We supply drive components to builders of labelling and packaging machines. They want a stepper motor for belt axes, delivered with its timing pulley and a short plug-in lead.

1. Volume is 10,000 a year for several years. This is a mid-priced product. We can pay for dedicated tooling where it earns its keep; use catalogue items for the rest.
2. It runs on the customer's three-phase stepper drive: 40 V bus, 5.8 A rms a phase, 1.2 degree full step, no feedback. It may stand on any step at full current without time limit.
3. Torque at the shaft: 3.7 N m rated, 4.2 N m holding. It turns endlessly both ways, up to 3,000 rpm.
4. The belt is T5, 10 mm wide, and moves 100 mm per turn. Its centre runs 16 mm from the mounting face, within 1 mm. It must not walk off sideways.
5. The belt pulls on the shaft with 100 N. Along the shaft, allow 175 N outward and 30 N inward.
6. The mounting place is 85 mm square on a 6 mm panel, with a 60 H8 centring bore and four M6 threads on a 70 mm square. Screws go in from the motor side. The motor must come out with its pulley on.
7. Room: 160 mm behind the mounting face and 35 mm in front. Fittings on one side may stand 25 mm outside the square; the lead may loop freely. Mass: 4 kg at most.
8. The lead is screened, at least 120 mm long outside the motor, and ends in a four-contact plug with an M16 x 0.75 locking thread (IEC 61076-2-106).
9. Service staff must be able to change lead and pulley with ordinary tools, without opening the motor proper.
10. Protection is IP41 at the shaft exit and IP54 elsewhere, in air up to 40 °C. The housing needs earth points inside and outside.

The designer's answer:

**Torque from 5.8 amps**

The drive fixes the electrical side. A 1.2 degree full step on three phases means six steps per electrical cycle, so 360 / (6 × 1.2) = 50 rotor teeth. A toothed rotor with a magnet inside (a hybrid) gives the most torque for the current.

Six or twelve poles would work. With twelve poles I would have 24 coil ends to connect. With six, neighbouring poles lie 60 degrees, or 8⅓ rotor pitches, apart. That third of a pitch is the 120 electrical degrees between phases, and opposite poles agree. I take six poles, 14 mm wide, with eight teeth each. The stator teeth sit at 7.05 degrees, not the rotor's 7.2. Each tooth is then shifted by 7.5 electrical degrees, and the sixth harmonic of the detent cancels over a pole: 8 × 7.5 × 6 = 360 degrees. This costs about 4% of the torque.

Each coil has 24 turns of 1 mm wire, two coils to a phase, in star. At the 8.2 A crest, 4.2 N m needs 4.2 / (1.5 × 50 × 8.2 × 48) = 0.14 mWb of flux swing per pole. Over the 216 mm² of pole teeth facing like rotor halves, that is 0.66 T, which leaves room below saturation. I estimate 4.6 N m when hot, still to be measured.

The rotor could have one magnet between two 24 mm halves, or two magnets among four 12 mm halves. A 40 x 20 mm neodymium ring has 942 mm² of face. At 1.2 T it can fill the 708 mm² of teeth on a 12 mm half to 1.6 T, but those on a 24 mm half only to 0.8 T. So I use two magnets, with like poles facing.

The shaft must not short the magnets, so it is non-magnetic 303 stainless. Each rotor sheet has a tab in its bore, a quarter pitch off a tooth. A half turned over therefore stands half a pitch from its partner, and one sheet shape serves all four halves.

**A tenth of a millimetre of air**

The rotor is 49.8 mm in a 50 mm bore. Locating the end shields on the outside of the stack would rely on stamped, painted edges. Instead each shield has a 50 h7 spigot, 3 mm long, entering the same ground bore that forms the air gap, and turned together with its bearing seat. The worst stack-up is 0.1 less 0.0125 (spigot play), 0.0125 (spigot run-out), 0.018 (bearing in seat), 0.010 (rotor run-out) and 0.012 (bearing play). About 0.035 mm is left before the magnets pull sideways. That is tight, for the sake of torque, and stays open until it is worked out how far this pull bends shaft and bearings.

Bearings behind the coil heads would add about 20 mm and use up the 160 mm. I put them inside the ring of coil heads, 77 mm apart between centres. A 100 N belt pull then loads the front 6202 with 100 × (77 + 25) / 77 = 132 N, small against a dynamic rating of nearly 8 kN. In bending, the shaft is weakest at the 11.6 mm relief behind its 12 mm end: 100 N × 19 mm over 153 mm³ is 12 MPa, or 36 with a notch factor of 3; 303 endures about 240. In torsion it is weakest at the key seat, but the 7 mm round core left beside the seat would alone carry 4.2 N m at 62 MPa, about half its shear yield.

Outward pull runs from the shaft collar through the front bearing to a shoulder in the front shield. Inward push meets a 50 N wave spring behind the rear bearing, so 30 N does not unseat the rotor. If it is pushed harder, a step stops the bearing after 0.3 mm, before the spring is flattened.

**Castings, sheets and windings**

At 10,000 a year, milling shields and cover from plate would cut most of the metal away. All three are die-cast in A380, with 3 mm general walls and draft, and only the functional faces are machined. The corners are recessed to 7 mm radius around the M6 holes along the whole body, so screws and key pass from behind.

The 132 stator sheets and 96 rotor sheets are 0.5 mm M400-50A. One progressive die cuts the rotor sheets from the middle of the stator sheets. The bore is ground after bonding, and the rotor teeth once the halves are on the shaft. The four tie screws pass behind poles, where the yoke carries least flux.

Two glass-filled nylon formers line the slots. A needle lays the wire through 3.4 mm slot mouths. A ring-shaped circuit board on the rear former joins the twelve coil ends.

**Wiring that can be changed**

A lead running straight into the windings would save the terminal box, but a damaged lead would scrap the motor. I keep the box. The lead enters through an M20 gland that clamps the jacket and contacts the screen, and ends on a three-pole terminal strip and an earth lug. Loops of 105 mm on the phase cores and 125 mm on the earth core let the cover be laid aside with the gland tight.

A motor standing on the crest of one phase carries 8.2 A there without end, so cores are 1 mm² and plug contacts are rated 10 A. The cover screws lie outside the gasket line, and stop pads set the gasket from 2 to 1.6 mm.

**The belt end**

Moving 100 mm per turn on 5 mm pitch takes 20 teeth. The pulley is cut from toothed aluminium bar, with a dished steel disc on each side leaving 11.5 mm for the belt. A Woodruff key carries the torque: 4.2 N m at 6 mm radius is 700 N, or about 31 MPa on the keyway side, a ninth of the aluminium's yield. A set screw holds the pulley endwise, and two M3 threads take a puller.

**Order of assembly**

The stator is stacked, ground, fitted with formers, wound and varnished. The rotor halves slide onto the shaft against its collar with the magnets between, are bonded and ground, and only then magnetised, so that no chips stick. Bearings follow. Spring, shim and stator go onto the rear shield; a mandrel guides the rotor in; the front shield and tie screws close the motor. Terminals, lead, cover and pulley come last, so they come off first in service.

**Against the brief**

- Volume and price: the processes suit 10,000 a year; not costed.
- Drive and step: 1.2 degrees, met.
- Standing at full current: to be tested. The windings give off 3 × 5.8² × 0.265 = 27 W hot. Over 0.055 m² of surface at 10 W/m²K that is a rise of about 49 K, without help from the panel. In 40 °C air the housing then reaches about 89 °C, which burns a hand. So the terminal cover has a hot-surface label on its back, a yellow triangle of 30 mm, and the manual must tell the machine builder to keep the motor out of reach.
- Torque, 3.7 and 4.2 N m: to be tested, with 4.6 N m estimated hot.
- 3,000 rpm: bearings (good for about 20,000) and rotor (8 m/s at the rim) suit it, but whether the motor holds it on 40 V is to be tested, as torque does not last. At 150 rpm the winding's inductance already takes most of the 40 V. I expect rated torque to about 150 rpm and under 1 N m at 1,000. At 3,000 some 0.3 N m is left, less iron losses, which have to be worked out; if they take it all, the buyer must be asked for a higher bus voltage or a lower top speed.
- Belt: 100 mm per turn, met; centre at 15.75 mm, but 0.75 mm of side play each way lets the belt run at 15.0, which leaves nothing for setting the pulley: missed until the pulley sits 0.25 mm further out; guided on both sides.
- Shaft loads: 100 N, 175 N and 30 N, met by calculation for shaft and bearings (outward, 175 + 50 N from the spring, against the front bearing's static 3.7 kN); the set screw's hold on the pulley at 175 N is to be tested. However, 3.7 N m on this pulley's 15.9 mm pitch radius is 232 N of belt force. Within the 100 N limit the belt can take at most 1.6 N m. Full torque through this pulley is missed until a higher belt load is proven. Holding 4.2 N m takes 264 N, so the permitted pull must rise to at least that plus twice the slack side's tension; 264 N alone puts 350 N on the front bearing and 33 MPa in the shaft, but the belt's own strength has still to be worked out.
- Mounting: 60 h8 collar, 6.5 mm holes on 70 mm, 14 mm recesses for 10 mm screw heads, met. The 41 mm discs pass the 60 mm bore.
- Room: 141 mm behind and 31.5 mm in front, met. The gland stands 19.6 mm outside the square and the earth screw 4.3 mm on the same side, met.
- Mass: 3.5 kg, met.
- Lead: about 148 mm free, with the M16 plug, met.
- Service: lead and pulley change without opening the motor, with screwdrivers, spanner, hex key and puller, met.
- Protection: the shaft exit has 0.25 mm of clearance a side and no lip seal. IP41 and IP54 are to be tested.
- Earth: an M4 point inside and one outside, met.

The model still has the 100 N limit on belt pull, and the belt's centre at 15.75 mm.

design.py (build123d, millimetres) builds the pieces and their assembly, and ends with product, the parts list, where each made piece names the folder of its shop programs. Its other words: bodies: what moves as one, the first standing still; joins: how the copies of a body hold; joints: a tree, each at 0 in the pose drawn; after: joints that move first; flexible: thin and springy; cables: drawn only; order: each copy with the way it comes from, and how far; show: about six seconds of the product at work; stands: false if it is held, hung or bolted down; mounted: what a wall, door or bench holds; set: formed after fitting; along: threaded on before the wire is fixed; in_place: wound, tied or threaded where it sits; carries: the load of its use; yearly: how many are made in a year; spec: the ratings, loads, sizes and flows of such a product; drives: what moves each axis; tools: tool points with their payload; harnesses: wires and cables with their ends, holds and runs, cut to length; tolerances: datums, sizes and fits that matter, by piece. Part 1 of 2:

FILE: design.py
"""Three-phase hybrid stepper motor, 85 mm flange, 3.7 N m, with terminal box, lead and T5 pulley.

Pieces on the motor's axis are drawn with z along the shaft, toward the pulley, and y up.
"""
from math import cos, radians, sin, sqrt, tan

from build123d import *


# Housing
FRAME = 85
FLANGE_T, FLANGE_R = 10, 6
MOUNT_PITCH, MOUNT_D = 70, 6.5  # 85 mm stepper flange: four M6 screws on a 99 mm circle
COLLAR_D, COLLAR_H = 60, 2  # centring collar 60 h8
RELIEF_D, RELIEF_DEPTH = 74, 0.4
FLUTE_R, FLUTE_FLARE, EDGE_R = 7, 12, 2.5  # corner recesses that clear the mounting screws
FRONT_L, STATOR_L, REAR_L, MOTOR_L = 14.5, 66, 17.5, 141
TIE_X, TIE_Y = 22.5, 37.5
TIE_BORE_D, TIE_BORE_DEPTH = 7.5, 4
M4, M4_CLEAR = 4, 4.5
COLLAR_PLAY = 0.02
LEAD_IN = 0.5
UNDERCUT, RUN_OUT_W = 0.2, 0.8  # reliefs at turned and ground shoulders

# Die castings
DRAFT, CORE_DRAFT, STOCK, CAST_R, ROOT_R, WALL = 1, 3, 0.5, 1, 0.8, 3
POCKET_R = 39  # room for the coil heads
FRONT_POCKET, REAR_POCKET = 10, REAR_L - WALL
BOSS_R, BOSS_DRAFT, SEAT_DRAFT = 25.3, 1.5, 2.5
SPIGOT_H, SPIGOT_PLAY = 3, 0.01  # the bearing boss ends in a full ring, 50 h7, that centres on all 48 teeth of the stator's bore
CORING_R, CORING_W, CORING_ARC, CORING_DEPTH = 21.3, 3.5, 42, 9.5  # six slots between bearing seat and spigot keep the walls even
SHOULDER_R, SHOULDER_H = 14, 1.5  # the shoulder meets the outer ring only
SHAFT_HOLE_D = 12.5

# Rear shield
EARTH_X, EARTH_Z = 8, -12
EARTH_PAD_Y, EARTH_PAD_W, EARTH_THREAD_L = 33.6, 7, 5.4  # the hole is blind, so the housing stays shut
EARTH_SEAT_D, EARTH_SEAT_Y = 10, FRAME / 2 - 0.5
POST_AT, POST_D, POST_H = (32, -12), 9.5, 4  # inner earth point
STRIP_Y, PLINTH_W, PLINTH_H = -4, 5.5, 6
STRIP_SCREW_D, STRIP_SCREW_L, STRIP_THREAD_L = 2.5, 12, 6.4
GROMMET_AT, GROMMET_HOLE, GROMMET_PANEL, GROMMET_SEAT_D = (-30, -15), 10, 1.5, 15
LUG_L, LUG_T, LUG_H, LUG_PLAY = 16, 2, 4, 0.2  # locate gasket and cover

# Terminal cover and gasket
GASKET_T, GASKET_GAP = 2, 1.6  # stop pads hold the squeeze to a fifth
STOP_D = 8
COVER_L = MOTOR_L - FRONT_L - STATOR_L - REAR_L - GASKET_GAP
COVER_EDGE_R = 1.5
ROOM_DRAFT = 1.5
RECESS_R, RECESS_DEPTH = 5.5, 4
COVER_WAIST = 14  # the two core pins of a screw hole meet this far under the head
GLAND_Z = 21 - COVER_L
GLAND_SEAT_D, GLAND_SEAT_Y = 28, FRAME / 2 - 0.9
GLAND_PAD_Y, GLAND_PAD_Z = 36, -7

# Laminations
SHEET_T = 0.5
STATOR_SHEETS = round(STATOR_L / SHEET_T)
BORE_D, AIR_GAP = 50, 0.1
POLES, POLE_W, SHOE_R, YOKE_R, SLOT_R, MOUTH_W = 6, 14, 29, 38.2, 1.5, 3.4
POLE_TEETH, POLE_TOOTH_PITCH = 8, 7.05
ROTOR_TEETH, ROTOR_D, ROTOR_BORE = 50, BORE_D - 2 * AIR_GAP, 19.9
GAP_W, GAP_ROOT_W, GAP_DEPTH = 1.95, 1.6, 1.3  # leaves teeth of 0.37 pitch
TAB_W, TAB_H = 2.95, 1
HALF_SHEETS = 24
HALF_L = HALF_SHEETS * SHEET_T
MAGNET_D, MAGNET_BORE, MAGNET_T = 40, 20, 5
STACK_L = 2 * HALF_L + MAGNET_T

# Winding: 24 turns a coil, two coils a phase, in star: 0.4 ohm cold between terminals, and about 5 mH at full current
FORMER_T, FORMER_IN_R, FORMER_OUT_R = 1.2, 26.6, 38.4
LINER_T, LINER_L, LINER_PLAY, LINER_DRAFT, LINER_EDGE_R = 0.85, STATOR_L / 2 - 0.3, 0.1, 0.6, 0.7
GUARD_T, GUARD_H = 1.3, 8.5
GUARDS = ((28.3, 13.6), (36.4, 11))  # radius and width of the walls beside a coil head
WIRE_D, ENAMEL, WIRE_PITCH, WIRE_BEND_R = 1, 0.02, 1.06, 1.5
LAYER_TURNS = (5, 4, 4, 4, 4, 3)
FIRST_LAYER_Y = POLE_W / 2 + 1.85  # on the liners
BOARD_D, BOARD_BORE, BOARD_T, BOARD_PLAY = 76, 54, 1.6, 0.5
COIL_HOLE_D, LEAD_HOLE_D, WIRE_PROUD = 1.3, 1.5, 1
COIL_START = (34.9, 3.85, -STATOR_L / 2 - GUARD_H - BOARD_T - WIRE_PROUD)
LEAD_PAD_PITCH, LEAD_PAD_TURN = 4, 150  # leaves 1.8 between the phases, where IPC-2221 asks 1.25 up to 300 V
LEAD_PADS = {net: tuple(Vector(GROMMET_AT) + place.position)[:2] for net, place in zip("UVW", PolarLocations(LEAD_PAD_PITCH / sqrt(3), 3, LEAD_PAD_TURN))}

# Shaft and bearings, from the flange face
SHAFT_D, SHAFT_L, SHAFT_PLAY = 12, 30, 0.01  # shaft end 12 h6
BEARING_BORE, BEARING_D, BEARING_W, INNER_RING_D, BALL_D = 15, 35, 11, 21.4, 6  # 6202
JOURNAL_D, SEAT_D = BEARING_BORE + 0.01, BEARING_D + 0.01  # k5, H7
CORE_D, SHAFT_COLLAR_D = ROTOR_BORE - 0.05, 24  # the rotor halves slide on by hand, up to the collar, and are bonded
SPACER_D, SPACER_T = 21, 1
WAVE_D, WAVE_BORE, WAVE_T, WAVE_H = 31.6, 26.4, 0.4, 1.6  # 3 high when free; 50 N as fitted and 60 N at the stop
WAVE_POCKET_D, WAVE_FLOOR_R, END_FLOAT = 32, 13, 0.3  # the step round the spring's pocket stops shim and outer ring after the end float
SHIM_D, SHIM_BORE, SHIM_T = 34.6, 26, 0.5  # its thickness is picked to suit the stator stack
GROOVE_W, GROOVE_DEPTH = 3, 1.2
KEY_W, KEY_H, KEY_D, KEY_SEAT, KEY_Z = 4, 6.5, 16, 5, 19  # Woodruff key DIN 6888 4 x 6.5
KEY_SEAT_W = KEY_W - 0.03  # 4 P9, the tight seat of DIN 6888
STATOR_FRONT, STATOR_REAR = -FRONT_L, -FRONT_L - STATOR_L
STATOR_MID = (STATOR_FRONT + STATOR_REAR) / 2
ROTOR_FRONT = STATOR_FRONT - SPIGOT_H - 0.6  # leaves 1.4 to the rear spigot, for the end float and the scatter of the stacks
CORE_FRONT, CORE_REAR = STATOR_FRONT - SPACER_T, STATOR_REAR + SPACER_T
JOURNAL_FRONT, JOURNAL_REAR = STATOR_FRONT + BEARING_W + LEAD_IN, STATOR_REAR - BEARING_W - LEAD_IN

# Limits (ISO 286) of the standard faces, and of the diameters that set the air gap
SHAFT_LIMITS, COLLAR_LIMITS = (-0.011, 0), (-0.046, 0)  # 12 h6, 60 h8
SPIGOT_LIMITS, SEAT_LIMITS = (-0.025, 0), (0, 0.025)  # 50 h7, 35 H7
SPIGOT_RUNOUT, ROTOR_RUNOUT = 0.025, 0.02  # to the bearing seat and to the journals

# Pulley T5, 20 teeth, for a 10 mm belt (ISO 17396), from its inner face
PULLEY_Z, PULLEY_L = 8, 23.5
PULLEY_TEETH, PULLEY_D = 20, 31
BELT_GAP_W, BELT_ROOT_W, BELT_GAP_DEPTH, BELT_GAP_R = 2.96, 1.8, 1.25, 0.4
TEETH_FROM, TEETH_TO = 2, 13.5
HUB_D = 24
DISC_D, DISC_BORE, DISC_T, DISC_FLAT_D, DISC_FLARE, DISC_BEND_R = 41, 26, 1, 32, 10, 3
DISC_SEAT_D, LIP_D, LIP_H = DISC_BORE - 0.1, 27, 0.5
KEYWAY_TO = 7.8  # from the axis, DIN 6888
PULLER_R = 9
M3, PULLER_DEPTH = 3, 6  # puller threads
SET_SCREW_L, SET_SCREW_Z = 5, 19.5  # M4, opposite the key
SHAFT_ANGLE = 212

# Gland M20 x 1.5, lead and plug
GLAND_D, GLAND_THREAD_L, GLAND_AF, GLAND_CORNERS_D, GLAND_HEX_H, GLAND_H = 20, 6, 24, 26.5, 4, 20.5
GLAND_NECK_H, GLAND_BORE, GLAND_SEAL_D = 14, 13, 16
GLAND_RING_CORD, GLAND_RING_W, GLAND_RING_DEPTH = 1.2, 1.6, 0.95
SCREEN_SPRING_T, SCREEN_SPRING_Z, SCREEN_FINGERS, SCREEN_SLIT = 0.3, (-4, 1, 3.5), 8, 0.8  # finger tips, root and rim
CAP_FROM, CAP_D, CAP_R, CAP_MOUTH_D, CAP_T = 5.5, 23.4, 4, 13, 1.2
CAP_HEX_FROM, CAP_HEX_H, CAP_CORNERS_D = 9.5, 4.5, 26
LEAD_D, LEAD_L = 8, 155
BREAKOUT_Z = -24  # the jacket ends just past the screen spring, and the cores part here
# Service loops: the cover is laid aside with its gland tight, and the earth core is the last to come taut
PHASE_LOOP, PHASE_WAY = 105, [[-126, -3, 45], [-130, -16, 36], [-122, -29, 43], [-112, -26, 60], [-108, -12, 67]]
EARTH_LOOP, EARTH_WAY = 125, [[-126, 3, 44], [-131, 10, 26], [-126, 25, 24], [-122, 31, 43], [-113, 32, 58]]
WINDING_LEAD_L, WINDING_WAY = 70, [(*GROMMET_AT, -2), (-27, -18, -10), (-17, -26, -13), (-6, -29, -11)]
LEAD_WAY = [[-48, 6, 92], [-47, -8, 100], [-48, -21, 109], [-55, -31, 119], [-69, -34, 125], [-84, -32, 129], [-99, -26, 130], [-112, -16, 129], [-120, -5, 121]]
PLUG_AT, PLUG_HEADING, PLUG_RISE = (-47, 23, 90.2), 82, 8
PLUG_SLEEVE = ((4.6, 0), (4.7, 3), (5.5, 11))  # radius and length along the plug
PLUG_SHELL = ((6.3, 11), (6.7, 11.5), (8.3, 25), (8.3, 27))
LOCKING_D, LOCKING_FROM, LOCKING_TO = 16, 35.5, 41.5  # M16 x 0.75 for the mate's coupling nut (IEC 61076-2-106)
PLUG_RING = ((8.1, 27.5), (8.5, 28), (8.5, 33), (7.9, 33.5), (7.9, 35), (LOCKING_D / 2, LOCKING_FROM), (LOCKING_D / 2, LOCKING_TO), (7.3, 42.5))
PLUG_L, PLUG_INSERT_D = 51, 11.8
MATE_BORE, MATE_FROM = 13.8, 36  # the mate's 13.6 shell enters between ring and insert
PLUG_ROOM_D, CONTACT_D, CONTACT_BORE, CONTACT_R, CONTACT_FROM = 12, 2.4, 1.5, 3.5, 30
PLUG_THREAD_D, INSERT_FROM, INSERT_RIM, BEAD_FROM, BEAD_TO = 14, 33, 34.5, 13, 16
SCREEN_RING_L, DISTANCE_BORE = 4, 10.2  # the insert presses the screen ring home through a distance tube

# Bought fittings
STRIP_PITCH, STRIP_W, STRIP_H, STRIP_BODY_H, STRIP_WEB_W, STRIP_HOLE = 8, 16.5, 13, 6.4, 5.1, 2.7
CLAMP_Z, CLAMP_D, CLAMP_BORE, CLAMP_L, CLAMP_SPAN, TOWER_D, CLAMP_HEAD_D = 3.4, 4.4, 2.8, 12.5, 8.4, 6.1, 4
GROMMET_D, GROMMET_BORE, GROMMET_LIP = 14, 7, 2
TIE_L, COVER_SCREW_L, EARTH_SCREW_L, POST_SCREW_L = 85, 45, 6, 8
RING_LUG_D, RING_LUG_T, RING_LUG_L, BARREL_D, BARREL_L = 8, 0.75, 11, 3.3, 4.8
WASHER_D, WASHER_BORE, WASHER_T = 9, 4.3, 0.8
LOCK_D, LOCK_BORE, LOCK_T, LOCK_SPLIT = 7.6, 4.6, 0.9, 0.3  # DIN 127 B, pressed flat
LABEL_W, LABEL_T, LABEL_R = 30, 0.3, 1.5  # hot-surface triangle on the cover's back

UP = (Align.CENTER, Align.CENTER, Align.MIN)
DOWN = (Align.CENTER, Align.CENTER, Align.MAX)
OUTWARD = (Align.MIN, Align.CENTER)
OVER = Rot(180, 0, 0)


def lean(length, angle):
    return length * tan(radians(angle))


def section(*corners):
    """Half section to revolve about z; each corner is (radius, z) or (radius, z, fillet radius)."""
    with BuildSketch(Plane.XZ) as half:
        Polygon(*[c[:2] for c in corners], align=None)
        for r, z, radius in (c for c in corners if len(c) == 3):
            fillet(half.vertices().sort_by_distance((r, z, 0))[0], radius)
    return half.sketch


def ring(outside, bore, length, edge=0):
    with BuildPart() as part:
        Cylinder(outside / 2, length, align=UP)
        Hole(bore / 2)
        if edge:
            chamfer(part.edges().filter_by(GeomType.CIRCLE), edge)
    return part.part


def mount_places():
    return GridLocations(MOUNT_PITCH, MOUNT_PITCH, 2, 2)


def tie_places():
    return GridLocations(2 * TIE_X, 2 * TIE_Y, 2, 2)


def upright(x, y, z):
    """A seat on top of the housing."""
    return Plane((x, y, z), x_dir=(1, 0, 0), z_dir=(0, 1, 0)).location


def rounded_outline(*quarter):
    """An outline mirrored about both axes, from the corners (x, y, radius) of its first quarter."""
    corners = [(sx * x, sy * y, r) for sx, sy in ((1, 1), (-1, 1), (-1, -1), (1, -1)) for x, y, r in quarter[::sx * sy]]
    with BuildSketch() as outline:
        Polygon(*[c[:2] for c in corners], align=None)
        for x, y, radius in corners:
            fillet(outline.vertices().sort_by_distance((x, y, 0))[0], radius)
    return outline.sketch


def flute_corners(inset):
    half, flute = FRAME / 2 - inset, FLUTE_R + inset
    apex = MOUNT_PITCH / 2 - flute / sin(radians(45 + FLUTE_FLARE)) / sqrt(2)
    edge = apex - lean(half - apex, FLUTE_FLARE)
    return (half, edge, EDGE_R), (apex, apex, flute), (edge, half, EDGE_R)


def body_outline(inset=0):
    """The fluted square that shields, stator and cover share."""
    return rounded_outline(*flute_corners(inset))


def pocket_outline():
    """A shield's pocket: round beside the tie screws, and cored out into the four free lobes."""
    diagonal, aside = POCKET_R / sqrt(2), WALL / sqrt(2)
    return rounded_outline(flute_corners(FRAME / 2 - POCKET_R)[0], (diagonal + aside, diagonal - aside, FLUTE_R), (lean(POCKET_R, 22.5), POCKET_R, POCKET_R - WALL))


def room_outline():
    """The terminal room at the cover's rim, inside the four screw columns."""
    column = RECESS_R + WALL
    with BuildSketch() as room:
        add(body_outline(WALL))
        with tie_places() as columns:
            Circle(column, mode=Mode.SUBTRACT)
        on_columns = [v for v in room.vertices() if any(abs((Vector(v) - c.position).length - column) < 0.01 for c in columns)]
        fillet([v for v in on_columns if abs(abs(v.Y) - TIE_Y) > 0.01], EDGE_R)
    return room.sketch


def recess_outline():
    """The four corner recesses for the cover screws, open to the outside."""
    with BuildSketch() as recesses:
        with Locations((TIE_X - RECESS_R, TIE_Y - RECESS_R)):
            RectangleRounded(2 * RECESS_R + 1, 3 * RECESS_R, RECESS_R, align=Align.MIN)
        mirror(about=Plane.YZ)
        mirror(about=Plane.XZ)
    return recesses.sketch


def coil_pocket(depth):
    """The die's core for a shield's inner side: the room for the coil heads, round the bearing boss. The stator's face is z = 0."""
    with BuildPart() as pocket:
        extrude(Pos(Z=STOCK) * OVER * pocket_outline(), amount=depth + STOCK, taper=CORE_DRAFT)
        with BuildPart(mode=Mode.SUBTRACT) as boss:
            revolve(section((0, -depth), (BOSS_R + lean(depth + SPIGOT_H, BOSS_DRAFT), -depth), (BOSS_R, SPIGOT_H), (0, SPIGOT_H)))
        fillet(pocket.faces().sort_by(Axis.Z)[0].edges(), ROOT_R)
    return pocket.part, boss.part


def boss_coring(depth=CORING_DEPTH):
    """The die's six blades between bearing seat and spigot; a rib stays under each pole."""
    with BuildPart() as blade:
        with BuildSketch(-Plane.XY.offset(SPIGOT_H)):
            SlotArc(Edge.make_circle(CORING_R, start_angle=-CORING_ARC / 2, end_angle=CORING_ARC / 2), CORING_W)
        extrude(amount=depth, taper=CORE_DRAFT)
        fillet(blade.faces().sort_by(Axis.Z)[0].edges(), ROOT_R)
    with BuildPart() as blades, PolarLocations(0, POLES, 180 / POLES):
        add(blade.part)
    return blades.part


def bearing_core(bores, floor_r):
    """The cored hole for bores of (diameter, depth under the stator's face), relieved inside floor_r."""
    corners, top = [(0, SPIGOT_H)], SPIGOT_H
    for d, depth in bores:
        mouth, floor = (d - STOCK) / 2, STOCK - depth
        corners += [(mouth, top), (mouth - lean(top - floor, SEAT_DRAFT), floor, ROOT_R)]
        top = floor
    return section(*corners, (floor_r, top), (floor_r - SHOULDER_H, -depth - SHOULDER_H, CAST_R), (0, -depth - SHOULDER_H))


def seat_cut(bores):
    """What is turned off a shield's inner side: stator face, spigot, and bores of (diameter, depth)."""
    spigot, seat = (BORE_D - SPIGOT_PLAY) / 2, SEAT_D / 2
    corners, top = [], SPIGOT_H - LEAD_IN
    for d, depth in bores:
        corners, top = [(d / 2, -depth), (d / 2, top), *corners], -depth
    return section((0, top), *corners, (seat + LEAD_IN, SPIGOT_H), (spigot - LEAD_IN, SPIGOT_H),
                   (spigot, SPIGOT_H - LEAD_IN), (spigot, -UNDERCUT), (spigot + 2, -UNDERCUT), (spigot + 5, 0), (FRAME, 0), (FRAME, 2 * SPIGOT_H), (0, 2 * SPIGOT_H))


FRONT_SEAT = Location((0, 0, -FRONT_L), (0, 180, 0))
FRONT_BORES = [(SEAT_D, BEARING_W)]
WAVE_DEPTH = BEARING_W + SHIM_T + WAVE_H
REAR_BORES = [(SEAT_D, BEARING_W + SHIM_T + END_FLOAT), (WAVE_POCKET_D, WAVE_DEPTH)]


def front_casting():
    pocket, boss = coil_pocket(FRONT_POCKET)
    with BuildPart() as casting:
        with BuildSketch(Plane.XY.offset(-FLANGE_T)):
            RectangleRounded(FRAME, FRAME, FLANGE_R)
        extrude(amount=FLANGE_T + STOCK, taper=DRAFT)
        with BuildSketch(-Plane.XY.offset(-FLANGE_T)):
            add(body_outline())
        extrude(amount=FRONT_L - FLANGE_T + STOCK, taper=DRAFT)
        with BuildSketch():
            Circle(COLLAR_D / 2 + STOCK)
        extrude(amount=COLLAR_H, taper=CORE_DRAFT)
        add(FRONT_SEAT * pocket, mode=Mode.SUBTRACT)
        add(FRONT_SEAT * boss)
        add(FRONT_SEAT * boss_coring(), mode=Mode.SUBTRACT)
        revolve(FRONT_SEAT * bearing_core(FRONT_BORES, SHOULDER_R), mode=Mode.SUBTRACT)
        with BuildSketch(Plane.XY.offset(BEARING_W + SHOULDER_H - FRONT_L)):
            Circle(SHAFT_HOLE_D / 2 - STOCK)
        extrude(amount=FLANGE_T, taper=CORE_DRAFT, mode=Mode.SUBTRACT)
        for places, d, depth in ((mount_places, MOUNT_D, FLANGE_T + STOCK), (tie_places, TIE_BORE_D, TIE_BORE_DEPTH)):
            with BuildSketch(-Plane.XY.offset(STOCK)), places():
                Circle((d - STOCK) / 2)
            extrude(amount=depth, taper=CORE_DRAFT, mode=Mode.SUBTRACT)
        with BuildSketch(Plane.XY.offset(-FLANGE_T)), tie_places():  # two core pins meet at the parting
            Circle(M4_CLEAR / 2 - STOCK)
        extrude(amount=FLANGE_T, taper=-SEAT_DRAFT, both=True, mode=Mode.SUBTRACT)
    return casting.part


def make_front_shield():
    collar = (COLLAR_D - COLLAR_PLAY) / 2
    with BuildPart() as shield:
        add(front_casting())
        revolve(FRONT_SEAT * seat_cut(FRONT_BORES), mode=Mode.SUBTRACT)
        revolve(section((collar - LEAD_IN, COLLAR_H), (collar, COLLAR_H - LEAD_IN), (collar, -RELIEF_DEPTH), (RELIEF_D / 2, -RELIEF_DEPTH),
                        (RELIEF_D / 2, 0), (FRAME, 0), (FRAME, COLLAR_H)), mode=Mode.SUBTRACT)
        Hole(SHAFT_HOLE_D / 2)
        with mount_places():
            Hole(MOUNT_D / 2)
        with tie_places():
            CounterBoreHole(M4_CLEAR / 2, TIE_BORE_D / 2, TIE_BORE_DEPTH)
    return shield.part


def earth_pad():
    """The round-topped pad behind the outer earth screw; z is the screw's axis, and y points to the pocket's floor."""
    half, drop = EARTH_PAD_W / 2, REAR_POCKET + EARTH_Z + CAST_R
    foot = half + lean(drop, CORE_DRAFT)
    with BuildPart() as pad:
        with BuildSketch():
            with BuildLine():
                sides = Polyline((-half, 0), (-foot, drop), (foot, drop), (half, 0))
                TangentArc(sides @ 1, sides @ 0, tangent=sides % 1)
            make_face()
        extrude(amount=POCKET_R + CAST_R - EARTH_PAD_Y)
        fillet(pad.faces().sort_by(Axis.Z)[0].edges().sort_by(Axis.Y)[:-1], ROOT_R)
    return pad.part


def back_coring():
    """The rear shield's taller boss is cored from the terminal room as well, up to a closed web."""
    return Pos(Z=SPIGOT_H - REAR_L) * OVER * boss_coring(REAR_L + SPIGOT_H - CORING_DEPTH - WALL)


def rear_casting():
    pocket, boss = coil_pocket(REAR_POCKET)
    back = Plane((0, 0, -REAR_L), x_dir=(-1, 0, 0), z_dir=(0, 0, -1))
    lug_r = FRAME / 2 - WALL - LUG_PLAY - LUG_T / 2
    with BuildPart() as casting:
        with BuildSketch(-Plane.XY.offset(STOCK)):
            add(body_outline())
        extrude(amount=REAR_L + STOCK, taper=DRAFT)
        add(pocket, mode=Mode.SUBTRACT)
        add(boss)
        add([boss_coring(), back_coring()], mode=Mode.SUBTRACT)
        revolve(bearing_core(REAR_BORES, WAVE_FLOOR_R), mode=Mode.SUBTRACT)
        add(upright(EARTH_X, EARTH_PAD_Y, EARTH_Z) * Rot(X=-DRAFT) * earth_pad())
        fillet([edge for edge in casting.edges(Select.NEW)], CAST_R / 2)
        with BuildSketch(back):
            with tie_places():
                Circle(STOP_D / 2)
        extrude(amount=GASKET_GAP, taper=CORE_DRAFT)
        with BuildSketch(back):
            with PolarLocations(lug_r, 4):
                RectangleRounded(LUG_T, LUG_L, 0.4 * LUG_T)
        extrude(amount=LUG_H, taper=CORE_DRAFT)
        fillet(casting.edges(Select.LAST).group_by(Axis.Z)[-1], CAST_R / 2)
        with BuildSketch(back):
            with Locations((0, STRIP_Y)):
                SlotOverall(2 * STRIP_PITCH, PLINTH_W)
        extrude(amount=PLINTH_H, taper=CORE_DRAFT)
        fillet(casting.edges(Select.LAST).group_by(Axis.Z)[-1], ROOT_R)
        with BuildSketch(back):
            with Locations((-POST_AT[0], POST_AT[1])):
                Circle(POST_D / 2)
        extrude(amount=POST_H, taper=CORE_DRAFT)
        fillet(casting.edges(Select.LAST).group_by(Axis.Z)[-1], ROOT_R)
        for d, depth in ((GROMMET_SEAT_D, WALL - GROMMET_PANEL), (GROMMET_HOLE + 2 * lean(WALL, CORE_DRAFT), WALL)):
            with BuildSketch(back):
                with Locations((-GROMMET_AT[0], GROMMET_AT[1])):
                    Circle(d / 2)
            extrude(amount=-depth, taper=CORE_DRAFT, mode=Mode.SUBTRACT)
    return casting.part


def make_rear_shield():
    with BuildPart() as shield:
        add(rear_casting())
        revolve(seat_cut(REAR_BORES), mode=Mode.SUBTRACT)
        with tie_places():
            Hole(M4 / 2)
        with Locations((*POST_AT, -REAR_POCKET)):
            Cylinder(M4 / 2, WALL + POST_H, align=DOWN, mode=Mode.SUBTRACT)
        with Locations((0, STRIP_Y, -REAR_L - PLINTH_H)), GridLocations(STRIP_PITCH, 0, 2, 1):
            Cylinder(STRIP_SCREW_D / 2, STRIP_THREAD_L, align=UP, mode=Mode.SUBTRACT)
        with Locations(upright(EARTH_X, EARTH_SEAT_Y, EARTH_Z)):
            Cylinder(EARTH_SEAT_D / 2, WALL, align=UP, mode=Mode.SUBTRACT)
            Cylinder(M4 / 2, EARTH_THREAD_L, align=DOWN, mode=Mode.SUBTRACT)
    return shield.part


def cover_room():
    with BuildPart() as room:
        with BuildSketch(-Plane.XY):
            add(room_outline())
        extrude(amount=COVER_L - WALL, taper=ROOM_DRAFT)
        with BuildSketch(Plane.YZ):  # the top wall thickens for the gland's thread
            Polygon((FRAME / 2, 0), (GLAND_PAD_Y, GLAND_PAD_Z), (GLAND_PAD_Y - lean(COVER_L + GLAND_PAD_Z, ROOM_DRAFT), -COVER_L), (FRAME / 2, -COVER_L), align=None)
        extrude(amount=TIE_X, both=True, mode=Mode.SUBTRACT)
        fillet(room.faces().sort_by_distance((0, GLAND_PAD_Y, GLAND_Z))[0].edges().sort_by(Axis.X)[::3], COVER_EDGE_R)
        fillet(room.faces().sort_by(Axis.Z)[0].edges(), CAST_R)
    return room.part


def cover_pins():
    """The long core pins of the screw holes, from the rim."""
    length = COVER_L - RECESS_DEPTH - COVER_WAIST
    with BuildPart() as pins:
        with tie_places():
            Cone(M4_CLEAR / 2, M4_CLEAR / 2 + lean(length, ROOM_DRAFT), length, align=DOWN)
    return pins.part


def cover_casting():
    with BuildPart() as casting:
        with BuildSketch(-Plane.XY):
            add(body_outline())
        extrude(amount=COVER_L, taper=DRAFT)
        fillet(casting.faces().sort_by(Axis.Z)[0].edges(), COVER_EDGE_R)
        with BuildSketch(Plane.XY.offset(-COVER_L)):
            add(recess_outline())
        extrude(amount=RECESS_DEPTH, taper=CORE_DRAFT, mode=Mode.SUBTRACT)
        add(cover_room(), mode=Mode.SUBTRACT)
        add(cover_pins(), mode=Mode.SUBTRACT)
        with Locations((0, 0, RECESS_DEPTH - COVER_L)), tie_places():
            Cone(M4_CLEAR / 2 + lean(COVER_WAIST, ROOM_DRAFT), M4_CLEAR / 2, COVER_WAIST, align=UP, mode=Mode.SUBTRACT)
    return casting.part


def make_terminal_cover():
    with BuildPart() as cover:
        add(cover_casting())
        with Locations(upright(0, GLAND_SEAT_Y, GLAND_Z)):  # cable entry M20 x 1.5 (EN 60423)
            Cylinder(GLAND_SEAT_D / 2, WALL, align=UP, mode=Mode.SUBTRACT)
            Cylinder(GLAND_D / 2, 2 * GLAND_THREAD_L, align=DOWN, mode=Mode.SUBTRACT)
    return cover.part


def make_cover_gasket():
    with BuildPart() as gasket:
        with BuildSketch():
            add(body_outline())
            add(room_outline(), mode=Mode.SUBTRACT)
            add(recess_outline(), mode=Mode.SUBTRACT)
        extrude(amount=GASKET_T)
    return gasket.part


def slot_outline(inset=0):
    """The six winding slots, without their mouths."""
    with BuildSketch() as slots:
        Circle(YOKE_R - inset)
        Circle(SHOE_R + inset, mode=Mode.SUBTRACT)
        with PolarLocations(0, POLES):
            Rectangle(FRAME, POLE_W + 2 * inset, align=OUTWARD, mode=Mode.SUBTRACT)
        fillet(slots.vertices(), SLOT_R - inset)
    return slots.sketch


def mouth_outline():
    """The gaps between the pole shoes, which the winding needle passes."""
    with BuildSketch() as mouths:
        with PolarLocations(0, POLES, 180 / POLES):
            Rectangle((SHOE_R + YOKE_R) / 2, MOUTH_W, align=OUTWARD)
    return mouths.sketch


def tooth_gap(width, root, depth):
    """A gap between two teeth; its mouth lies on x = 0 and its root at x = depth."""
    outside = (2 * width - root) / 2
    with BuildSketch() as gap:
        with BuildLine():
            Polyline(*[(-depth, -outside), (depth, -root / 2), (depth, root / 2), (-depth, outside)][::1 if depth > 0 else -1], close=True)
        make_face()
    return gap.sketch


def stator_bore(stock=0):
    with BuildSketch() as bore:
        Circle(BORE_D / 2 - stock)
        with PolarLocations(0, POLES), PolarLocations(BORE_D / 2, POLE_TEETH - 1, -POLE_TOOTH_PITCH * (POLE_TEETH - 2) / 2, POLE_TOOTH_PITCH * (POLE_TEETH - 1)):
            add(STATOR_GAP)
        add(mouth_outline())
    return bore.sketch


STATOR_GAP = tooth_gap(GAP_W, GAP_ROOT_W, GAP_DEPTH)
ROTOR_GAP = tooth_gap(GAP_W, GAP_ROOT_W, -GAP_DEPTH)
BELT_GAP = tooth_gap(BELT_GAP_W, BELT_ROOT_W, -BELT_GAP_DEPTH)


def make_stator_sheet():
    with BuildPart() as sheet:
        with BuildSketch():
            add(body_outline())
            add(slot_outline(), mode=Mode.SUBTRACT)
            add(stator_bore(), mode=Mode.SUBTRACT)
            with tie_places():
                Circle(M4_CLEAR / 2, mode=Mode.SUBTRACT)
        extrude(amount=SHEET_T)
    return sheet.part


def make_rotor_sheet(stock=0):
    """The tab lies a quarter pitch off the teeth: a half that is turned over stands half a pitch off its partner."""
    with BuildPart() as sheet:
        with BuildSketch():
            Circle(ROTOR_D / 2 + stock)
            with PolarLocations(ROTOR_D / 2, ROTOR_TEETH, 90 / ROTOR_TEETH):
                add(ROTOR_GAP, mode=Mode.SUBTRACT)
            Circle(ROTOR_BORE / 2, mode=Mode.SUBTRACT)
            with Locations((ROTOR_BORE / 2, 0)):
                Rectangle(2 * TAB_H, TAB_W)
        extrude(amount=SHEET_T)
    return sheet.part


def slot_plugs(inset, top):
    """Tapered bodies in the six slots, from z = top down to the liners' ends."""
    with BuildPart() as plugs:
        with BuildSketch(-Plane.XY.offset(top)):
            add(slot_outline(inset))
        extrude(amount=top + LINER_L, taper=LINER_DRAFT)
    return plugs.part


def make_coil_former():
    with BuildPart() as former:
        add(ring(2 * FORMER_OUT_R, 2 * FORMER_IN_R, FORMER_T))
        add(slot_plugs(LINER_PLAY, 0))
        add(slot_plugs(LINER_PLAY + LINER_T, FORMER_T), mode=Mode.SUBTRACT)
        slot_mouths = former.faces().sort_by(Axis.Z)[-1].inner_wires().sort_by(SortBy.LENGTH)[:POLES]
        fillet(slot_mouths.edges(), LINER_EDGE_R)
        with BuildSketch(*[Plane.YZ.rotated((0, 0, 360 / POLES * (k + 0.5))) for k in range(POLES)]):  # the needle's way into each slot
            narrow, wide = MOUTH_W / 2, MOUTH_W / 2 + lean(LINER_L + FORMER_T, DRAFT)
            Polygon((-narrow, -LINER_L), (narrow, -LINER_L), (wide, FORMER_T), (-wide, FORMER_T), align=None)
        extrude(amount=(SHOE_R + YOKE_R) / 2, mode=Mode.SUBTRACT)
        with BuildSketch(Plane.XY.offset(FORMER_T)):
            for radius, width in GUARDS:
                with PolarLocations(radius, POLES):
                    Rectangle(GUARD_T, width)
        extrude(amount=GUARD_H - FORMER_T, taper=DRAFT)
    return former.part


def coil_moves():
    """The wire's way round a pole, as (straight length, radius of the quarter turn after it, its step along the pole).

    It comes down onto the former and bends the other way once, then steps on to the next turn at the front head, and climbs to the next layer at the rear one."""
    side = STATOR_L + 2 * (FORMER_T - WIRE_BEND_R) + WIRE_D
    head, tail = 2 * (FIRST_LAYER_Y - WIRE_BEND_R), side / 2 - COIL_START[2]
    moves = [(tail - side - 2 * WIRE_BEND_R, WIRE_BEND_R, 0), (FIRST_LAYER_Y - COIL_START[1] - 2 * WIRE_BEND_R, WIRE_BEND_R, 0)]
    for layer, turns in enumerate(LAYER_TURNS):
        radius, step = WIRE_BEND_R + layer * WIRE_PITCH, WIRE_PITCH / 2 * (1 if layer % 2 else -1)
        moves += [(side, radius, step), (head, radius, step), (side, radius, 0), (head, radius, 0)] * turns
        moves[-1] = (head + WIRE_PITCH, radius, 0)
    return [*moves[:-2], (tail, 0, 0)]


def make_coil():
    """Drawn over the wire's enamel."""
    at, heading, turning = Vector(COIL_START), Vector(0, 0, 1), Vector(0, 1, 0)
    with BuildPart() as coil:
        with BuildLine():
            laid = at
            for k, (length, radius, step) in enumerate(coil_moves()):
                quarter = [at + heading * (length + radius * sin(radians(a))) + turning * radius * (1 - cos(radians(a))) + Vector(step * a / 90, 0, 0) for a in range(0, 91, 15)]
                at, blend = quarter[-1], radius / 6
                if step:
                    corner = Spline(quarter[0] - heading * blend, *quarter[1:-1], at + turning * blend, tangents=(heading, turning), tangent_scalars=(1, 1))
                elif radius:
                    corner = TangentArc(quarter[0], at, tangent=heading)
                Line(laid, corner @ 0 if radius else at)
                laid, heading, turning = corner @ 1, turning, -heading if k else heading
        with BuildSketch(Plane(COIL_START)):
            Circle(WIRE_D / 2 + ENAMEL)
        sweep()
    return coil.part


def coil_ends():
    """Start and finish (x, y) of each coil, pole by pole."""
    x, y, _ = COIL_START
    finish = Vector(x + sum(step for _, _, step in coil_moves()), -FIRST_LAYER_Y - (len(LAYER_TURNS) - 1) * WIRE_PITCH)
    return [[tuple(end.rotate(Axis.Z, 360 / POLES * k))[:2] for end in (Vector(x, y), finish)] for k in range(POLES)]


def make_junction_ring():
    with BuildPart() as board:
        with BuildSketch():
            Circle(BOARD_D / 2)
            Circle(BOARD_BORE / 2, mode=Mode.SUBTRACT)
            with Locations((EARTH_X, EARTH_PAD_Y - BOARD_PLAY)):
                RectangleRounded(EARTH_PAD_W + 2 * BOARD_PLAY, 3 * WALL, CAST_R, align=(Align.CENTER, Align.MIN), mode=Mode.SUBTRACT)
            with Locations(*[end for pair in coil_ends() for end in pair]):
                Circle(COIL_HOLE_D / 2, mode=Mode.SUBTRACT)
            with Locations(*LEAD_PADS.values()):
                Circle(LEAD_HOLE_D / 2, mode=Mode.SUBTRACT)
        extrude(amount=BOARD_T)
    return board.part


def make_shaft():
    end, journal, core, collar, c = (SHAFT_D - SHAFT_PLAY) / 2, JOURNAL_D / 2, CORE_D / 2, SHAFT_COLLAR_D / 2, LEAD_IN
    with BuildPart() as shaft:
        revolve(section((0, JOURNAL_REAR), (journal - c, JOURNAL_REAR), (journal, JOURNAL_REAR + c), (journal, CORE_REAR), (core - c, CORE_REAR), (core, CORE_REAR + c),
                        (core, ROTOR_FRONT), (collar, ROTOR_FRONT), (collar, CORE_FRONT - c), (collar - c, CORE_FRONT),
                        (journal, CORE_FRONT), (journal, JOURNAL_FRONT - c), (journal - c, JOURNAL_FRONT),
                        (end, JOURNAL_FRONT), (end, SHAFT_L - c), (end - c, SHAFT_L), (0, SHAFT_L)))
        for d, z in ((JOURNAL_D, CORE_REAR - RUN_OUT_W), (CORE_D, ROTOR_FRONT - RUN_OUT_W), (JOURNAL_D, CORE_FRONT), (2 * end, JOURNAL_FRONT)):
            add(Pos(Z=z) * ring(SHAFT_COLLAR_D, d - 2 * UNDERCUT, RUN_OUT_W), mode=Mode.SUBTRACT)
        with Locations((core - GROOVE_DEPTH, 0, STATOR_MID)):  # groove for the rotor sheets' tabs
            Box(collar, GROOVE_W, STATOR_L, align=(*OUTWARD, Align.CENTER), mode=Mode.SUBTRACT)
        with Locations((SHAFT_D / 2 - KEY_SEAT + KEY_D / 2, 0, KEY_Z)):
            Cylinder(KEY_D / 2, KEY_SEAT_W, rotation=(90, 0, 0), mode=Mode.SUBTRACT)
    return shaft.part


def pulley_outline():
    with BuildSketch() as teeth:
        Circle(PULLEY_D / 2)
        with PolarLocations(PULLEY_D / 2, PULLEY_TEETH):
            add(BELT_GAP, mode=Mode.SUBTRACT)
        fillet(teeth.vertices(), BELT_GAP_R)
    return teeth.sketch


def make_pulley(lip_d=LIP_D, lip_h=LIP_H):
    """Drawn with both lips rolled over the guide discs."""
    bore, hub, seat, lip = SHAFT_D / 2, HUB_D / 2, DISC_SEAT_D / 2, lip_d / 2
    inner, outer = TEETH_FROM - DISC_T, TEETH_TO + DISC_T
    with BuildPart() as pulley:
        revolve(section((0, 0), (hub, 0), (hub, PULLEY_L - LEAD_IN), (hub - LEAD_IN, PULLEY_L), (0, PULLEY_L)))
        extrude(Pos(Z=TEETH_FROM) * pulley_outline(), amount=TEETH_TO - TEETH_FROM)
        with Locations((0, 0, inner)):
            Cylinder(seat, outer - inner, align=UP)
        with Locations((0, 0, inner - lip_h), (0, 0, outer)):
            Cylinder(lip, lip_h, align=UP)
        revolve(section((0, 0), (bore + LEAD_IN, 0), (bore, LEAD_IN), (bore, PULLEY_L), (0, PULLEY_L)), mode=Mode.SUBTRACT)
        Box(KEYWAY_TO, KEY_W, PULLEY_L, align=(*OUTWARD, Align.MIN), mode=Mode.SUBTRACT)
        with Locations((0, PULLER_R, PULLEY_L), (0, -PULLER_R, PULLEY_L)):
            Hole(M3 / 2, PULLER_DEPTH)
        with BuildSketch(Plane.YZ):
            with Locations((0, SET_SCREW_Z)):
                Circle(M4 / 2)
        extrude(amount=-HUB_D, mode=Mode.SUBTRACT)
    return pulley.part


def make_guide_disc():
    bore, flat, rim = DISC_BORE / 2, DISC_FLAT_D / 2, DISC_D / 2
    rise = lean(rim - flat, DISC_FLARE)
    with BuildPart() as disc:
        revolve(section((bore, 0), (flat, 0, DISC_BEND_R + DISC_T), (rim, rise), (rim, rise + DISC_T), (flat, DISC_T, DISC_BEND_R), (bore, DISC_T)))
    return disc.part


def make_woodruff_key():
    with BuildPart() as key:
        with BuildSketch(Plane.XZ):
            Circle(KEY_D / 2, align=OUTWARD)
            Rectangle(KEY_H, KEY_D, align=OUTWARD, mode=Mode.INTERSECT)
        extrude(amount=KEY_W / 2, both=True)
    return key.part


def make_bearing_rings():
    """Inner ring with its raceway, and outer ring with the balls' track and the shields."""
    track = (BEARING_BORE + BEARING_D) / 4
    with BuildPart() as inner:
        add(ring(INNER_RING_D, BEARING_BORE, BEARING_W, 0.3))
        with Locations((0, 0, BEARING_W / 2)):
            Torus(track, BALL_D / 2 + 0.01, mode=Mode.SUBTRACT)
    with BuildPart() as outer:
        add(ring(BEARING_D, INNER_RING_D + 0.4, BEARING_W, 0.3))
        with Locations((0, 0, BEARING_W / 2)):
            Torus(track, BALL_D / 2)
    return inner.part, outer.part


def make_wave_spring():
    swing = (WAVE_H - WAVE_T) / 2
    rims = [Edge.make_spline([(d / 2 * cos(radians(a)), d / 2 * sin(radians(a)), swing * (1 + cos(radians(3 * a)))) for a in range(0, 360, 10)], periodic=True) for d in (WAVE_BORE, WAVE_D)]
    with BuildPart() as spring:
        extrude(Face.make_surface_from_curves(*rims), amount=WAVE_T, dir=(0, 0, 1))
    return spring.part


def make_screw(d, length, head_d, head_h, edge_r, dome_r=0):
    """Screw with a cross recess."""
    with BuildPart() as screw:
        Cylinder(head_d / 2, head_h, align=UP)
        if dome_r:
            with Locations((0, 0, head_h - dome_r)):
                Sphere(dome_r, mode=Mode.INTERSECT)
        fillet(screw.faces().filter_by(GeomType.CYLINDER).edges().sort_by(Axis.Z)[-1], edge_r)
        revolve(section((0, -length), (0.38 * d, -length), (d / 2, 0.12 * d - length), (d / 2, 0), (0, 0)))
        with BuildSketch(Plane.XZ, Plane.YZ):
            Polygon((-0.2 * d, 0.25 * head_h), (0.2 * d, 0.25 * head_h), (0.55 * d, head_h), (-0.55 * d, head_h), align=None)
        extrude(amount=d / 8, both=True, mode=Mode.SUBTRACT)
    return screw.part


def make_pan_screw(d, length):
    return make_screw(d, length, 2 * d, 0.78 * d, 0.15 * d, 1.6 * d)


def make_tie_screw():
    return make_screw(M4, TIE_L, 7, 2.6, 0.8)


def make_set_screw():
    with BuildPart() as screw:
        Cylinder(M4 / 2, SET_SCREW_L, align=DOWN)
        chamfer(screw.edges().sort_by(Axis.Z)[0], LEAD_IN)
        with BuildSketch():
            RegularPolygon(M4 / 4, 6, major_radius=False)
        extrude(amount=-2, mode=Mode.SUBTRACT)
    return screw.part


def make_lock_washer():
    with BuildPart() as washer:
        add(ring(LOCK_D, LOCK_BORE, LOCK_T))
        with Locations((LOCK_D / 2, 0, LOCK_T / 2)):
            Box(LOCK_D / 2, LOCK_SPLIT, 4 * LOCK_T, rotation=(30, 0, 0), mode=Mode.SUBTRACT)
    return washer.part


def make_warning_label():
    """Drawn without its print."""
    half, low = LABEL_W / 2, -LABEL_W / sqrt(12)
    with BuildPart() as label:
        with BuildSketch() as triangle:
            Polygon((-half, low), (half, low), (0, -2 * low), align=None)
            fillet(triangle.vertices(), LABEL_R)
        extrude(amount=LABEL_T)
    return label.part


def make_earth_lug():
    with BuildPart() as lug:
        with BuildSketch():
            Circle(RING_LUG_D / 2)
            Rectangle(RING_LUG_L - BARREL_L + RING_LUG_T, BARREL_D - LEAD_IN, align=OUTWARD)
            Circle(WASHER_BORE / 2, mode=Mode.SUBTRACT)
        extrude(amount=RING_LUG_T)
        add(Pos(RING_LUG_L, 0, BARREL_D / 2) * Rot(Y=-90) * ring(BARREL_D, BARREL_D - 2 * RING_LUG_T, BARREL_L))
    return lug.part


def make_grommet():
    bore, waist, lip, low = GROMMET_BORE / 2, GROMMET_HOLE / 2, GROMMET_D / 2, -GROMMET_PANEL
    with BuildPart() as grommet:
        revolve(section((bore, low - GROMMET_LIP), (lip, low - GROMMET_LIP, 0.7), (lip, low), (waist, low), (waist, 0), (lip, 0), (lip, GROMMET_LIP, 0.7), (bore, GROMMET_LIP)))
    return grommet.part


def make_strip_housing():
    with BuildPart() as housing:
        Box(2 * STRIP_PITCH, STRIP_WEB_W, STRIP_BODY_H, align=UP)
        with GridLocations(STRIP_PITCH, 0, 3, 1):
            Box(STRIP_PITCH - 1, STRIP_W, STRIP_BODY_H, align=UP)
        with GridLocations(STRIP_PITCH, CLAMP_SPAN, 3, 2):
            Cylinder(TOWER_D / 2, STRIP_H, align=UP)
        with Locations((0, 0, CLAMP_Z)):
            with GridLocations(STRIP_PITCH, 0, 3, 1):
                Cylinder(CLAMP_D / 2, STRIP_W, rotation=(90, 0, 0), mode=Mode.SUBTRACT)
            with GridLocations(STRIP_PITCH, CLAMP_SPAN, 3, 2):
                Cylinder(CLAMP_HEAD_D / 2 + 0.1, STRIP_H, align=UP, mode=Mode.SUBTRACT)
        with GridLocations(STRIP_PITCH, 0, 2, 1):
            Hole(STRIP_HOLE / 2)
    return housing.part


def make_strip_clamp():
    """One pole of the terminal strip: a brass tube with its two slotted screws."""
    top = STRIP_H - CLAMP_Z - 2
    with BuildPart() as clamp:
        Cylinder(CLAMP_D / 2, CLAMP_L, rotation=(90, 0, 0))
        with GridLocations(0, CLAMP_SPAN, 1, 2):
            Cylinder(STRIP_SCREW_D / 2, top, align=UP)
            with Locations((0, 0, top)):
                Cylinder(CLAMP_HEAD_D / 2, 1.8, align=DOWN)
                Box(CLAMP_D, 0.8, 1.8, mode=Mode.SUBTRACT)
        Cylinder(CLAMP_BORE / 2, CLAMP_L, rotation=(90, 0, 0), mode=Mode.SUBTRACT)
    return clamp.part


def gland_hexagon(z, height, corners_d):
    flats, corners = GLAND_AF / 2, corners_d / 2
    with BuildPart() as hexagon:
        revolve(section((0, z), (flats + 0.2, z), (corners, z + 0.6), (corners, z + height - 0.6), (flats + 0.2, z + height), (0, z + height)))
        with BuildSketch(Plane.XY.offset(z)):
            RegularPolygon(flats, 6, major_radius=False)
        extrude(amount=height, mode=Mode.INTERSECT)
    return hexagon.part


def make_gland_body():
    thread, bore, seal = GLAND_D / 2, GLAND_BORE / 2, GLAND_SEAL_D / 2
    with BuildPart() as body:
        add(gland_hexagon(0, GLAND_HEX_H, GLAND_CORNERS_D))
        Cylinder(thread + GLAND_RING_W, GLAND_RING_DEPTH, align=UP, mode=Mode.SUBTRACT)
        revolve(section((0, -GLAND_THREAD_L), (thread - LEAD_IN, -GLAND_THREAD_L), (thread, LEAD_IN - GLAND_THREAD_L), (thread, GLAND_NECK_H), (0, GLAND_NECK_H)))
        with Locations((0, 0, GLAND_NECK_H)):
            CounterBoreHole(bore, seal, GLAND_NECK_H - GLAND_HEX_H)
    return body.part


def make_gland_seal():
    top = GLAND_H - CAP_T
    with BuildPart() as seal:
        revolve(section((LEAD_D / 2, GLAND_HEX_H), (GLAND_SEAL_D / 2, GLAND_HEX_H), (GLAND_SEAL_D / 2, top), (LEAD_D / 2, top)))
    return seal.part


def make_gland_spring():
    """Its fingers press all round on the lead's screen, which is folded back over the end of the jacket."""
    tips, root, rim = SCREEN_SPRING_Z
    bore, lead = GLAND_BORE / 2, LEAD_D / 2
    with BuildPart() as spring:
        revolve(section((lead, tips), (lead + SCREEN_SPRING_T, tips), (bore, root), (bore, rim), (bore - SCREEN_SPRING_T, rim), (bore - SCREEN_SPRING_T, root)))
        with Locations((0, 0, root)), PolarLocations(bore, SCREEN_FINGERS):
            Box(bore, SCREEN_SLIT, root - tips, align=DOWN, mode=Mode.SUBTRACT)
    return spring.part


def make_gland_cap():
    top = GLAND_H - CAP_T
    with BuildPart() as cap:
        revolve(section((0, CAP_FROM), (CAP_D / 2, CAP_FROM, LEAD_IN), (CAP_D / 2, GLAND_H, CAP_R), (0, GLAND_H)))
        add(gland_hexagon(CAP_HEX_FROM, CAP_HEX_H, CAP_CORNERS_D))
        revolve(section((0, CAP_FROM), (GLAND_D / 2, CAP_FROM), (GLAND_D / 2, top - 2), (GLAND_SEAL_D / 2, top), (0, top)), mode=Mode.SUBTRACT)
        Hole(CAP_MOUTH_D / 2)
    return cap.part


def make_gland_o_ring():
    with BuildPart() as o_ring:
        Torus((GLAND_D + GLAND_RING_CORD) / 2, GLAND_RING_CORD / 2)
    return o_ring.part


def plug_part(outside, *inside):
    with BuildPart() as part:
        revolve(section(*outside, *inside))
    return part.part


def make_plug_sleeve():
    return plug_part(PLUG_SLEEVE, (PLUG_SLEEVE[-1][0], BEAD_FROM), (PLUG_ROOM_D / 2, BEAD_FROM), (PLUG_ROOM_D / 2, BEAD_TO), (LEAD_D / 2, BEAD_TO), (LEAD_D / 2, 0))


def make_plug_shell():
    return plug_part(PLUG_SHELL, (PLUG_THREAD_D / 2, PLUG_SHELL[-1][1]), (PLUG_THREAD_D / 2, INSERT_FROM), (PLUG_ROOM_D / 2, INSERT_FROM),
                     (PLUG_ROOM_D / 2, BEAD_FROM), (PLUG_SLEEVE[-1][0], BEAD_FROM), PLUG_SLEEVE[-1])


def make_plug_ring():
    return plug_part(PLUG_RING, (MATE_BORE / 2, PLUG_RING[-1][1]), (MATE_BORE / 2, MATE_FROM), (PLUG_INSERT_D / 2, MATE_FROM),
                     (PLUG_INSERT_D / 2, INSERT_RIM), (PLUG_THREAD_D / 2, INSERT_RIM), (PLUG_THREAD_D / 2, PLUG_RING[0][1]))


def make_plug_insert():
    with BuildPart() as insert:
        revolve(section((0, INSERT_FROM), (PLUG_THREAD_D / 2, INSERT_FROM), (PLUG_THREAD_D / 2, INSERT_RIM), (PLUG_INSERT_D / 2, INSERT_RIM),
                        (PLUG_INSERT_D / 2, PLUG_L, 0.8), (0, PLUG_L)))
        with Locations((0, 0, PLUG_L)):
            with PolarLocations(CONTACT_R, 4, 45):
                Hole(CONTACT_D / 2)
            with Locations((0, -PLUG_INSERT_D / 2)):  # keyway that sets the plug's position
                Box(2, 2, 12, mode=Mode.SUBTRACT)
    return insert.part

# Places in the product
MOTOR = Plane((0, 0, FRAME / 2), x_dir=(0, 1, 0), z_dir=(1, 0, 0)).location
ROTOR = MOTOR * Rot(Z=SHAFT_ANGLE)
PULLEY = ROTOR * Pos(Z=PULLEY_Z)
REAR = MOTOR * Pos(Z=STATOR_REAR)
BACK = REAR * Pos(Z=-REAR_L)
COVER = BACK * Pos(Z=-GASKET_GAP)
STRIP = BACK * Pos(0, STRIP_Y, -PLINTH_H) * Rot(0, 180, 0)
GLAND = COVER * upright(0, GLAND_SEAT_Y, GLAND_Z) * Rot(Z=20)
OUTER_EARTH = REAR * upright(EARTH_X, EARTH_SEAT_Y, EARTH_Z)
INNER_EARTH = BACK * Pos(*POST_AT, -POST_H) * OVER * Rot(Z=-90)
PLUG = Pos(PLUG_AT) * Rot(Z=PLUG_HEADING + 90) * Rot(X=90 - PLUG_RISE)
TIES = [Pos(x, y) for x in (-TIE_X, TIE_X) for y in (-TIE_Y, TIE_Y)]
BEARINGS = (Pos(Z=STATOR_FRONT), Pos(Z=STATOR_REAR - BEARING_W))
STACKS = (ROTOR_FRONT - 2 * STACK_L, ROTOR_FRONT - STACK_L)
# North, south, south, north: the two inner halves are turned over, and their teeth are in line.
HALVES = list(zip([z + step for z in STACKS for step in (0, HALF_L + MAGNET_T)], (Pos(), Pos(Z=SHEET_T) * OVER, Pos(Z=SHEET_T) * OVER, Pos())))

if __name__ == "__main__":
    stator_sheet, rotor_sheet, former, coil, disc = make_stator_sheet(), make_rotor_sheet(), make_coil_former(), make_coil(), make_guide_disc()
    magnet, spacer = ring(MAGNET_D, MAGNET_BORE, MAGNET_T, 0.3), ring(SPACER_D, BEARING_BORE + 0.1, SPACER_T)
    inner_ring, outer_ring = make_bearing_rings()
    tie_screw, cover_screw = make_tie_screw(), make_pan_screw(M4, COVER_SCREW_L)
    strip_screw, lock_washer = make_pan_screw(STRIP_SCREW_D, STRIP_SCREW_L), make_lock_washer()
    washer, clamp, contact = ring(WASHER_D, WASHER_BORE, WASHER_T), make_strip_clamp(), ring(CONTACT_D, CONTACT_BORE, PLUG_L - CONTACT_FROM - 1)
    assembly = Compound(children=[
        MOTOR * make_front_shield(),  # Front shield-1
        REAR * make_rear_shield(),  # Rear shield-1
        *[REAR * Pos(Z=k * SHEET_T) * stator_sheet for k in range(STATOR_SHEETS)],  # Stator sheet
        MOTOR * Pos(Z=STATOR_FRONT) * former,  # Coil former-1
        REAR * OVER * former,  # Coil former-2
        *[MOTOR * Pos(Z=STATOR_MID) * Rot(Z=360 / POLES * k) * coil for k in range(POLES)],  # Coil
        REAR * Pos(Z=-GUARD_H - BOARD_T) * make_junction_ring(),  # Junction ring-1
        ROTOR * make_shaft(),  # Shaft-1
        *[ROTOR * Pos(Z=z + k * SHEET_T) * way * rotor_sheet for z, way in HALVES for k in range(HALF_SHEETS)],  # Rotor sheet
        *[ROTOR * Pos(Z=z + HALF_L) * magnet for z in STACKS],  # Magnet
        *[ROTOR * Pos(Z=z) * spacer for z in (CORE_FRONT, STATOR_REAR)],  # Spacer washer
        *[ROTOR * place * inner_ring for place in BEARINGS],  # Bearing inner ring
        *[MOTOR * place * outer_ring for place in BEARINGS],  # Bearing outer ring
        REAR * Pos(Z=-WAVE_DEPTH) * make_wave_spring(),  # Wave spring-1
        REAR * Pos(Z=-BEARING_W - SHIM_T) * ring(SHIM_D, SHIM_BORE, SHIM_T),  # Shim-1
        *[MOTOR * tie * Pos(Z=-TIE_BORE_DEPTH) * tie_screw for tie in TIES],  # Tie screw
        REAR * Pos(*GROMMET_AT, -REAR_POCKET) * make_grommet(),  # Grommet-1
        STRIP * make_strip_housing(),  # Terminal strip-1
        *[STRIP * Pos(k * STRIP_PITCH, 0, CLAMP_Z) * clamp for k in (1, 0, -1)],  # Terminal clamp
        *[STRIP * Pos(k * STRIP_PITCH / 2, 0, STRIP_BODY_H) * strip_screw for k in (1, -1)],  # Strip screw
        OUTER_EARTH * washer,  # Earth washer-1
        OUTER_EARTH * Pos(Z=WASHER_T) * lock_washer,  # Lock washer-1
        OUTER_EARTH * Pos(Z=WASHER_T + LOCK_T) * make_pan_screw(M4, EARTH_SCREW_L),  # Outer earth screw-1
        INNER_EARTH * make_earth_lug(),  # Earth lug-1
        INNER_EARTH * Pos(Z=RING_LUG_T) * washer,  # Earth washer-2
        INNER_EARTH * Pos(Z=RING_LUG_T + WASHER_T) * lock_washer,  # Lock washer-2
        INNER_EARTH * Pos(Z=RING_LUG_T + WASHER_T + LOCK_T) * make_pan_screw(M4, POST_SCREW_L),  # Inner earth screw-1
        BACK * Pos(Z=-(GASKET_T + GASKET_GAP) / 2) * make_cover_gasket(),  # Cover gasket-1
        COVER * make_terminal_cover(),  # Terminal cover-1
        COVER * Pos(Z=-COVER_L - LABEL_T) * make_warning_label(),  # Warning label-1
        *[COVER * tie * Pos(Z=RECESS_DEPTH - COVER_L) * OVER * cover_screw for tie in TIES],  # Cover screw
        GLAND * make_gland_body(),  # Gland body-1
        GLAND * Pos(Z=GLAND_RING_DEPTH / 2) * make_gland_o_ring(),  # Gland O-ring-1
        GLAND * make_gland_seal(),  # Gland seal-1
        GLAND * make_gland_spring(),  # Gland screen spring-1
        GLAND * Rot(Z=15) * make_gland_cap(),  # Gland cap nut-1
        PLUG * make_plug_sleeve(),  # Plug sleeve-1
        PLUG * make_plug_shell(),  # Plug shell-1
        PLUG * Pos(Z=BEAD_TO) * ring(PLUG_ROOM_D, LEAD_D, SCREEN_RING_L),  # Plug screen ring-1
        PLUG * Pos(Z=BEAD_TO + SCREEN_RING_L) * ring(PLUG_ROOM_D, DISTANCE_BORE, INSERT_FROM - BEAD_TO - SCREEN_RING_L),  # Plug distance tube-1
        PLUG * make_plug_ring(),  # Plug ring-1
        PLUG * make_plug_insert(),  # Plug insert-1
        *[PLUG * Rot(Z=45 + 90 * k) * Pos(CONTACT_R, 0, CONTACT_FROM) * contact for k in range(4)],  # Plug contact
        ROTOR * Pos(SHAFT_D / 2 - KEY_SEAT, 0, KEY_Z) * make_woodruff_key(),  # Woodruff key-1
        PULLEY * make_pulley(),  # Pulley-1
        PULLEY * Pos(Z=TEETH_FROM) * OVER * disc,  # Guide disc-1
        PULLEY * Pos(Z=TEETH_TO) * disc,  # Guide disc-2
        PULLEY * Pos(-(SHAFT_D - SHAFT_PLAY) / 2 - SET_SCREW_L, 0, SET_SCREW_Z) * Rot(Y=-90) * make_set_screw(),  # Set screw-1
    ])


def copies(name, last, first=1):
    return [f"{name}-{k}" for k in range(first, last + 1)]


def point(place, x=0, y=0, z=0):
    return list((place * Pos(x, y, z)).position)


def toward(place, x=0, y=0, z=1):
    return list((place * Pos(x, y, z)).position - place.position)


def put(names, way, travel):
    return {"put": [names] if isinstance(names, str) else names, "from": way, "travel": travel}


def thread(d, pitch, start, end, male=False):
    return {"male": male, "d": d, "pitch": pitch, "from": start, "to": end}


def fit(drawn, at, nominal, limits, **more):
    """A diameter's ISO 286 limits, as a band on its size as drawn."""
    return {"at": at, "d": drawn, "size": [round(nominal + limit - drawn, 3) for limit in limits], **more}


def shield_fits(seat):
    """Spigot and bearing seat, which centre the rotor in the air gap."""
    return [fit(BORE_D - SPIGOT_PLAY, point(seat, z=SPIGOT_H / 2), BORE_D, SPIGOT_LIMITS, position=SPIGOT_RUNOUT),
            fit(SEAT_D, point(seat, z=-BEARING_W / 2), BEARING_D, SEAT_LIMITS)]


def terminal_row(side):
    """The three wire entries on one side of the terminal strip."""
    return {"on": "Terminal strip-1", "by": "ferrule", "at": point(STRIP, 0, side * STRIP_W / 2, CLAMP_Z), "out": toward(STRIP, 0, side, 0), "row": [0, 1, 0], "pitch": STRIP_PITCH}


PHASES = ((1, "U", "brown"), (2, "V", "black"), (3, "W", "grey"))
RMS_AMPS, PLUG_AMPS = 5.8, 10
PHASE_AMPS = round(RMS_AMPS * sqrt(2), 1)  # a motor that stands on the crest of the sine carries it without end
FORE, AFT, ABOVE = [1, 0, 0], [-1, 0, 0], [0, 0, 1]
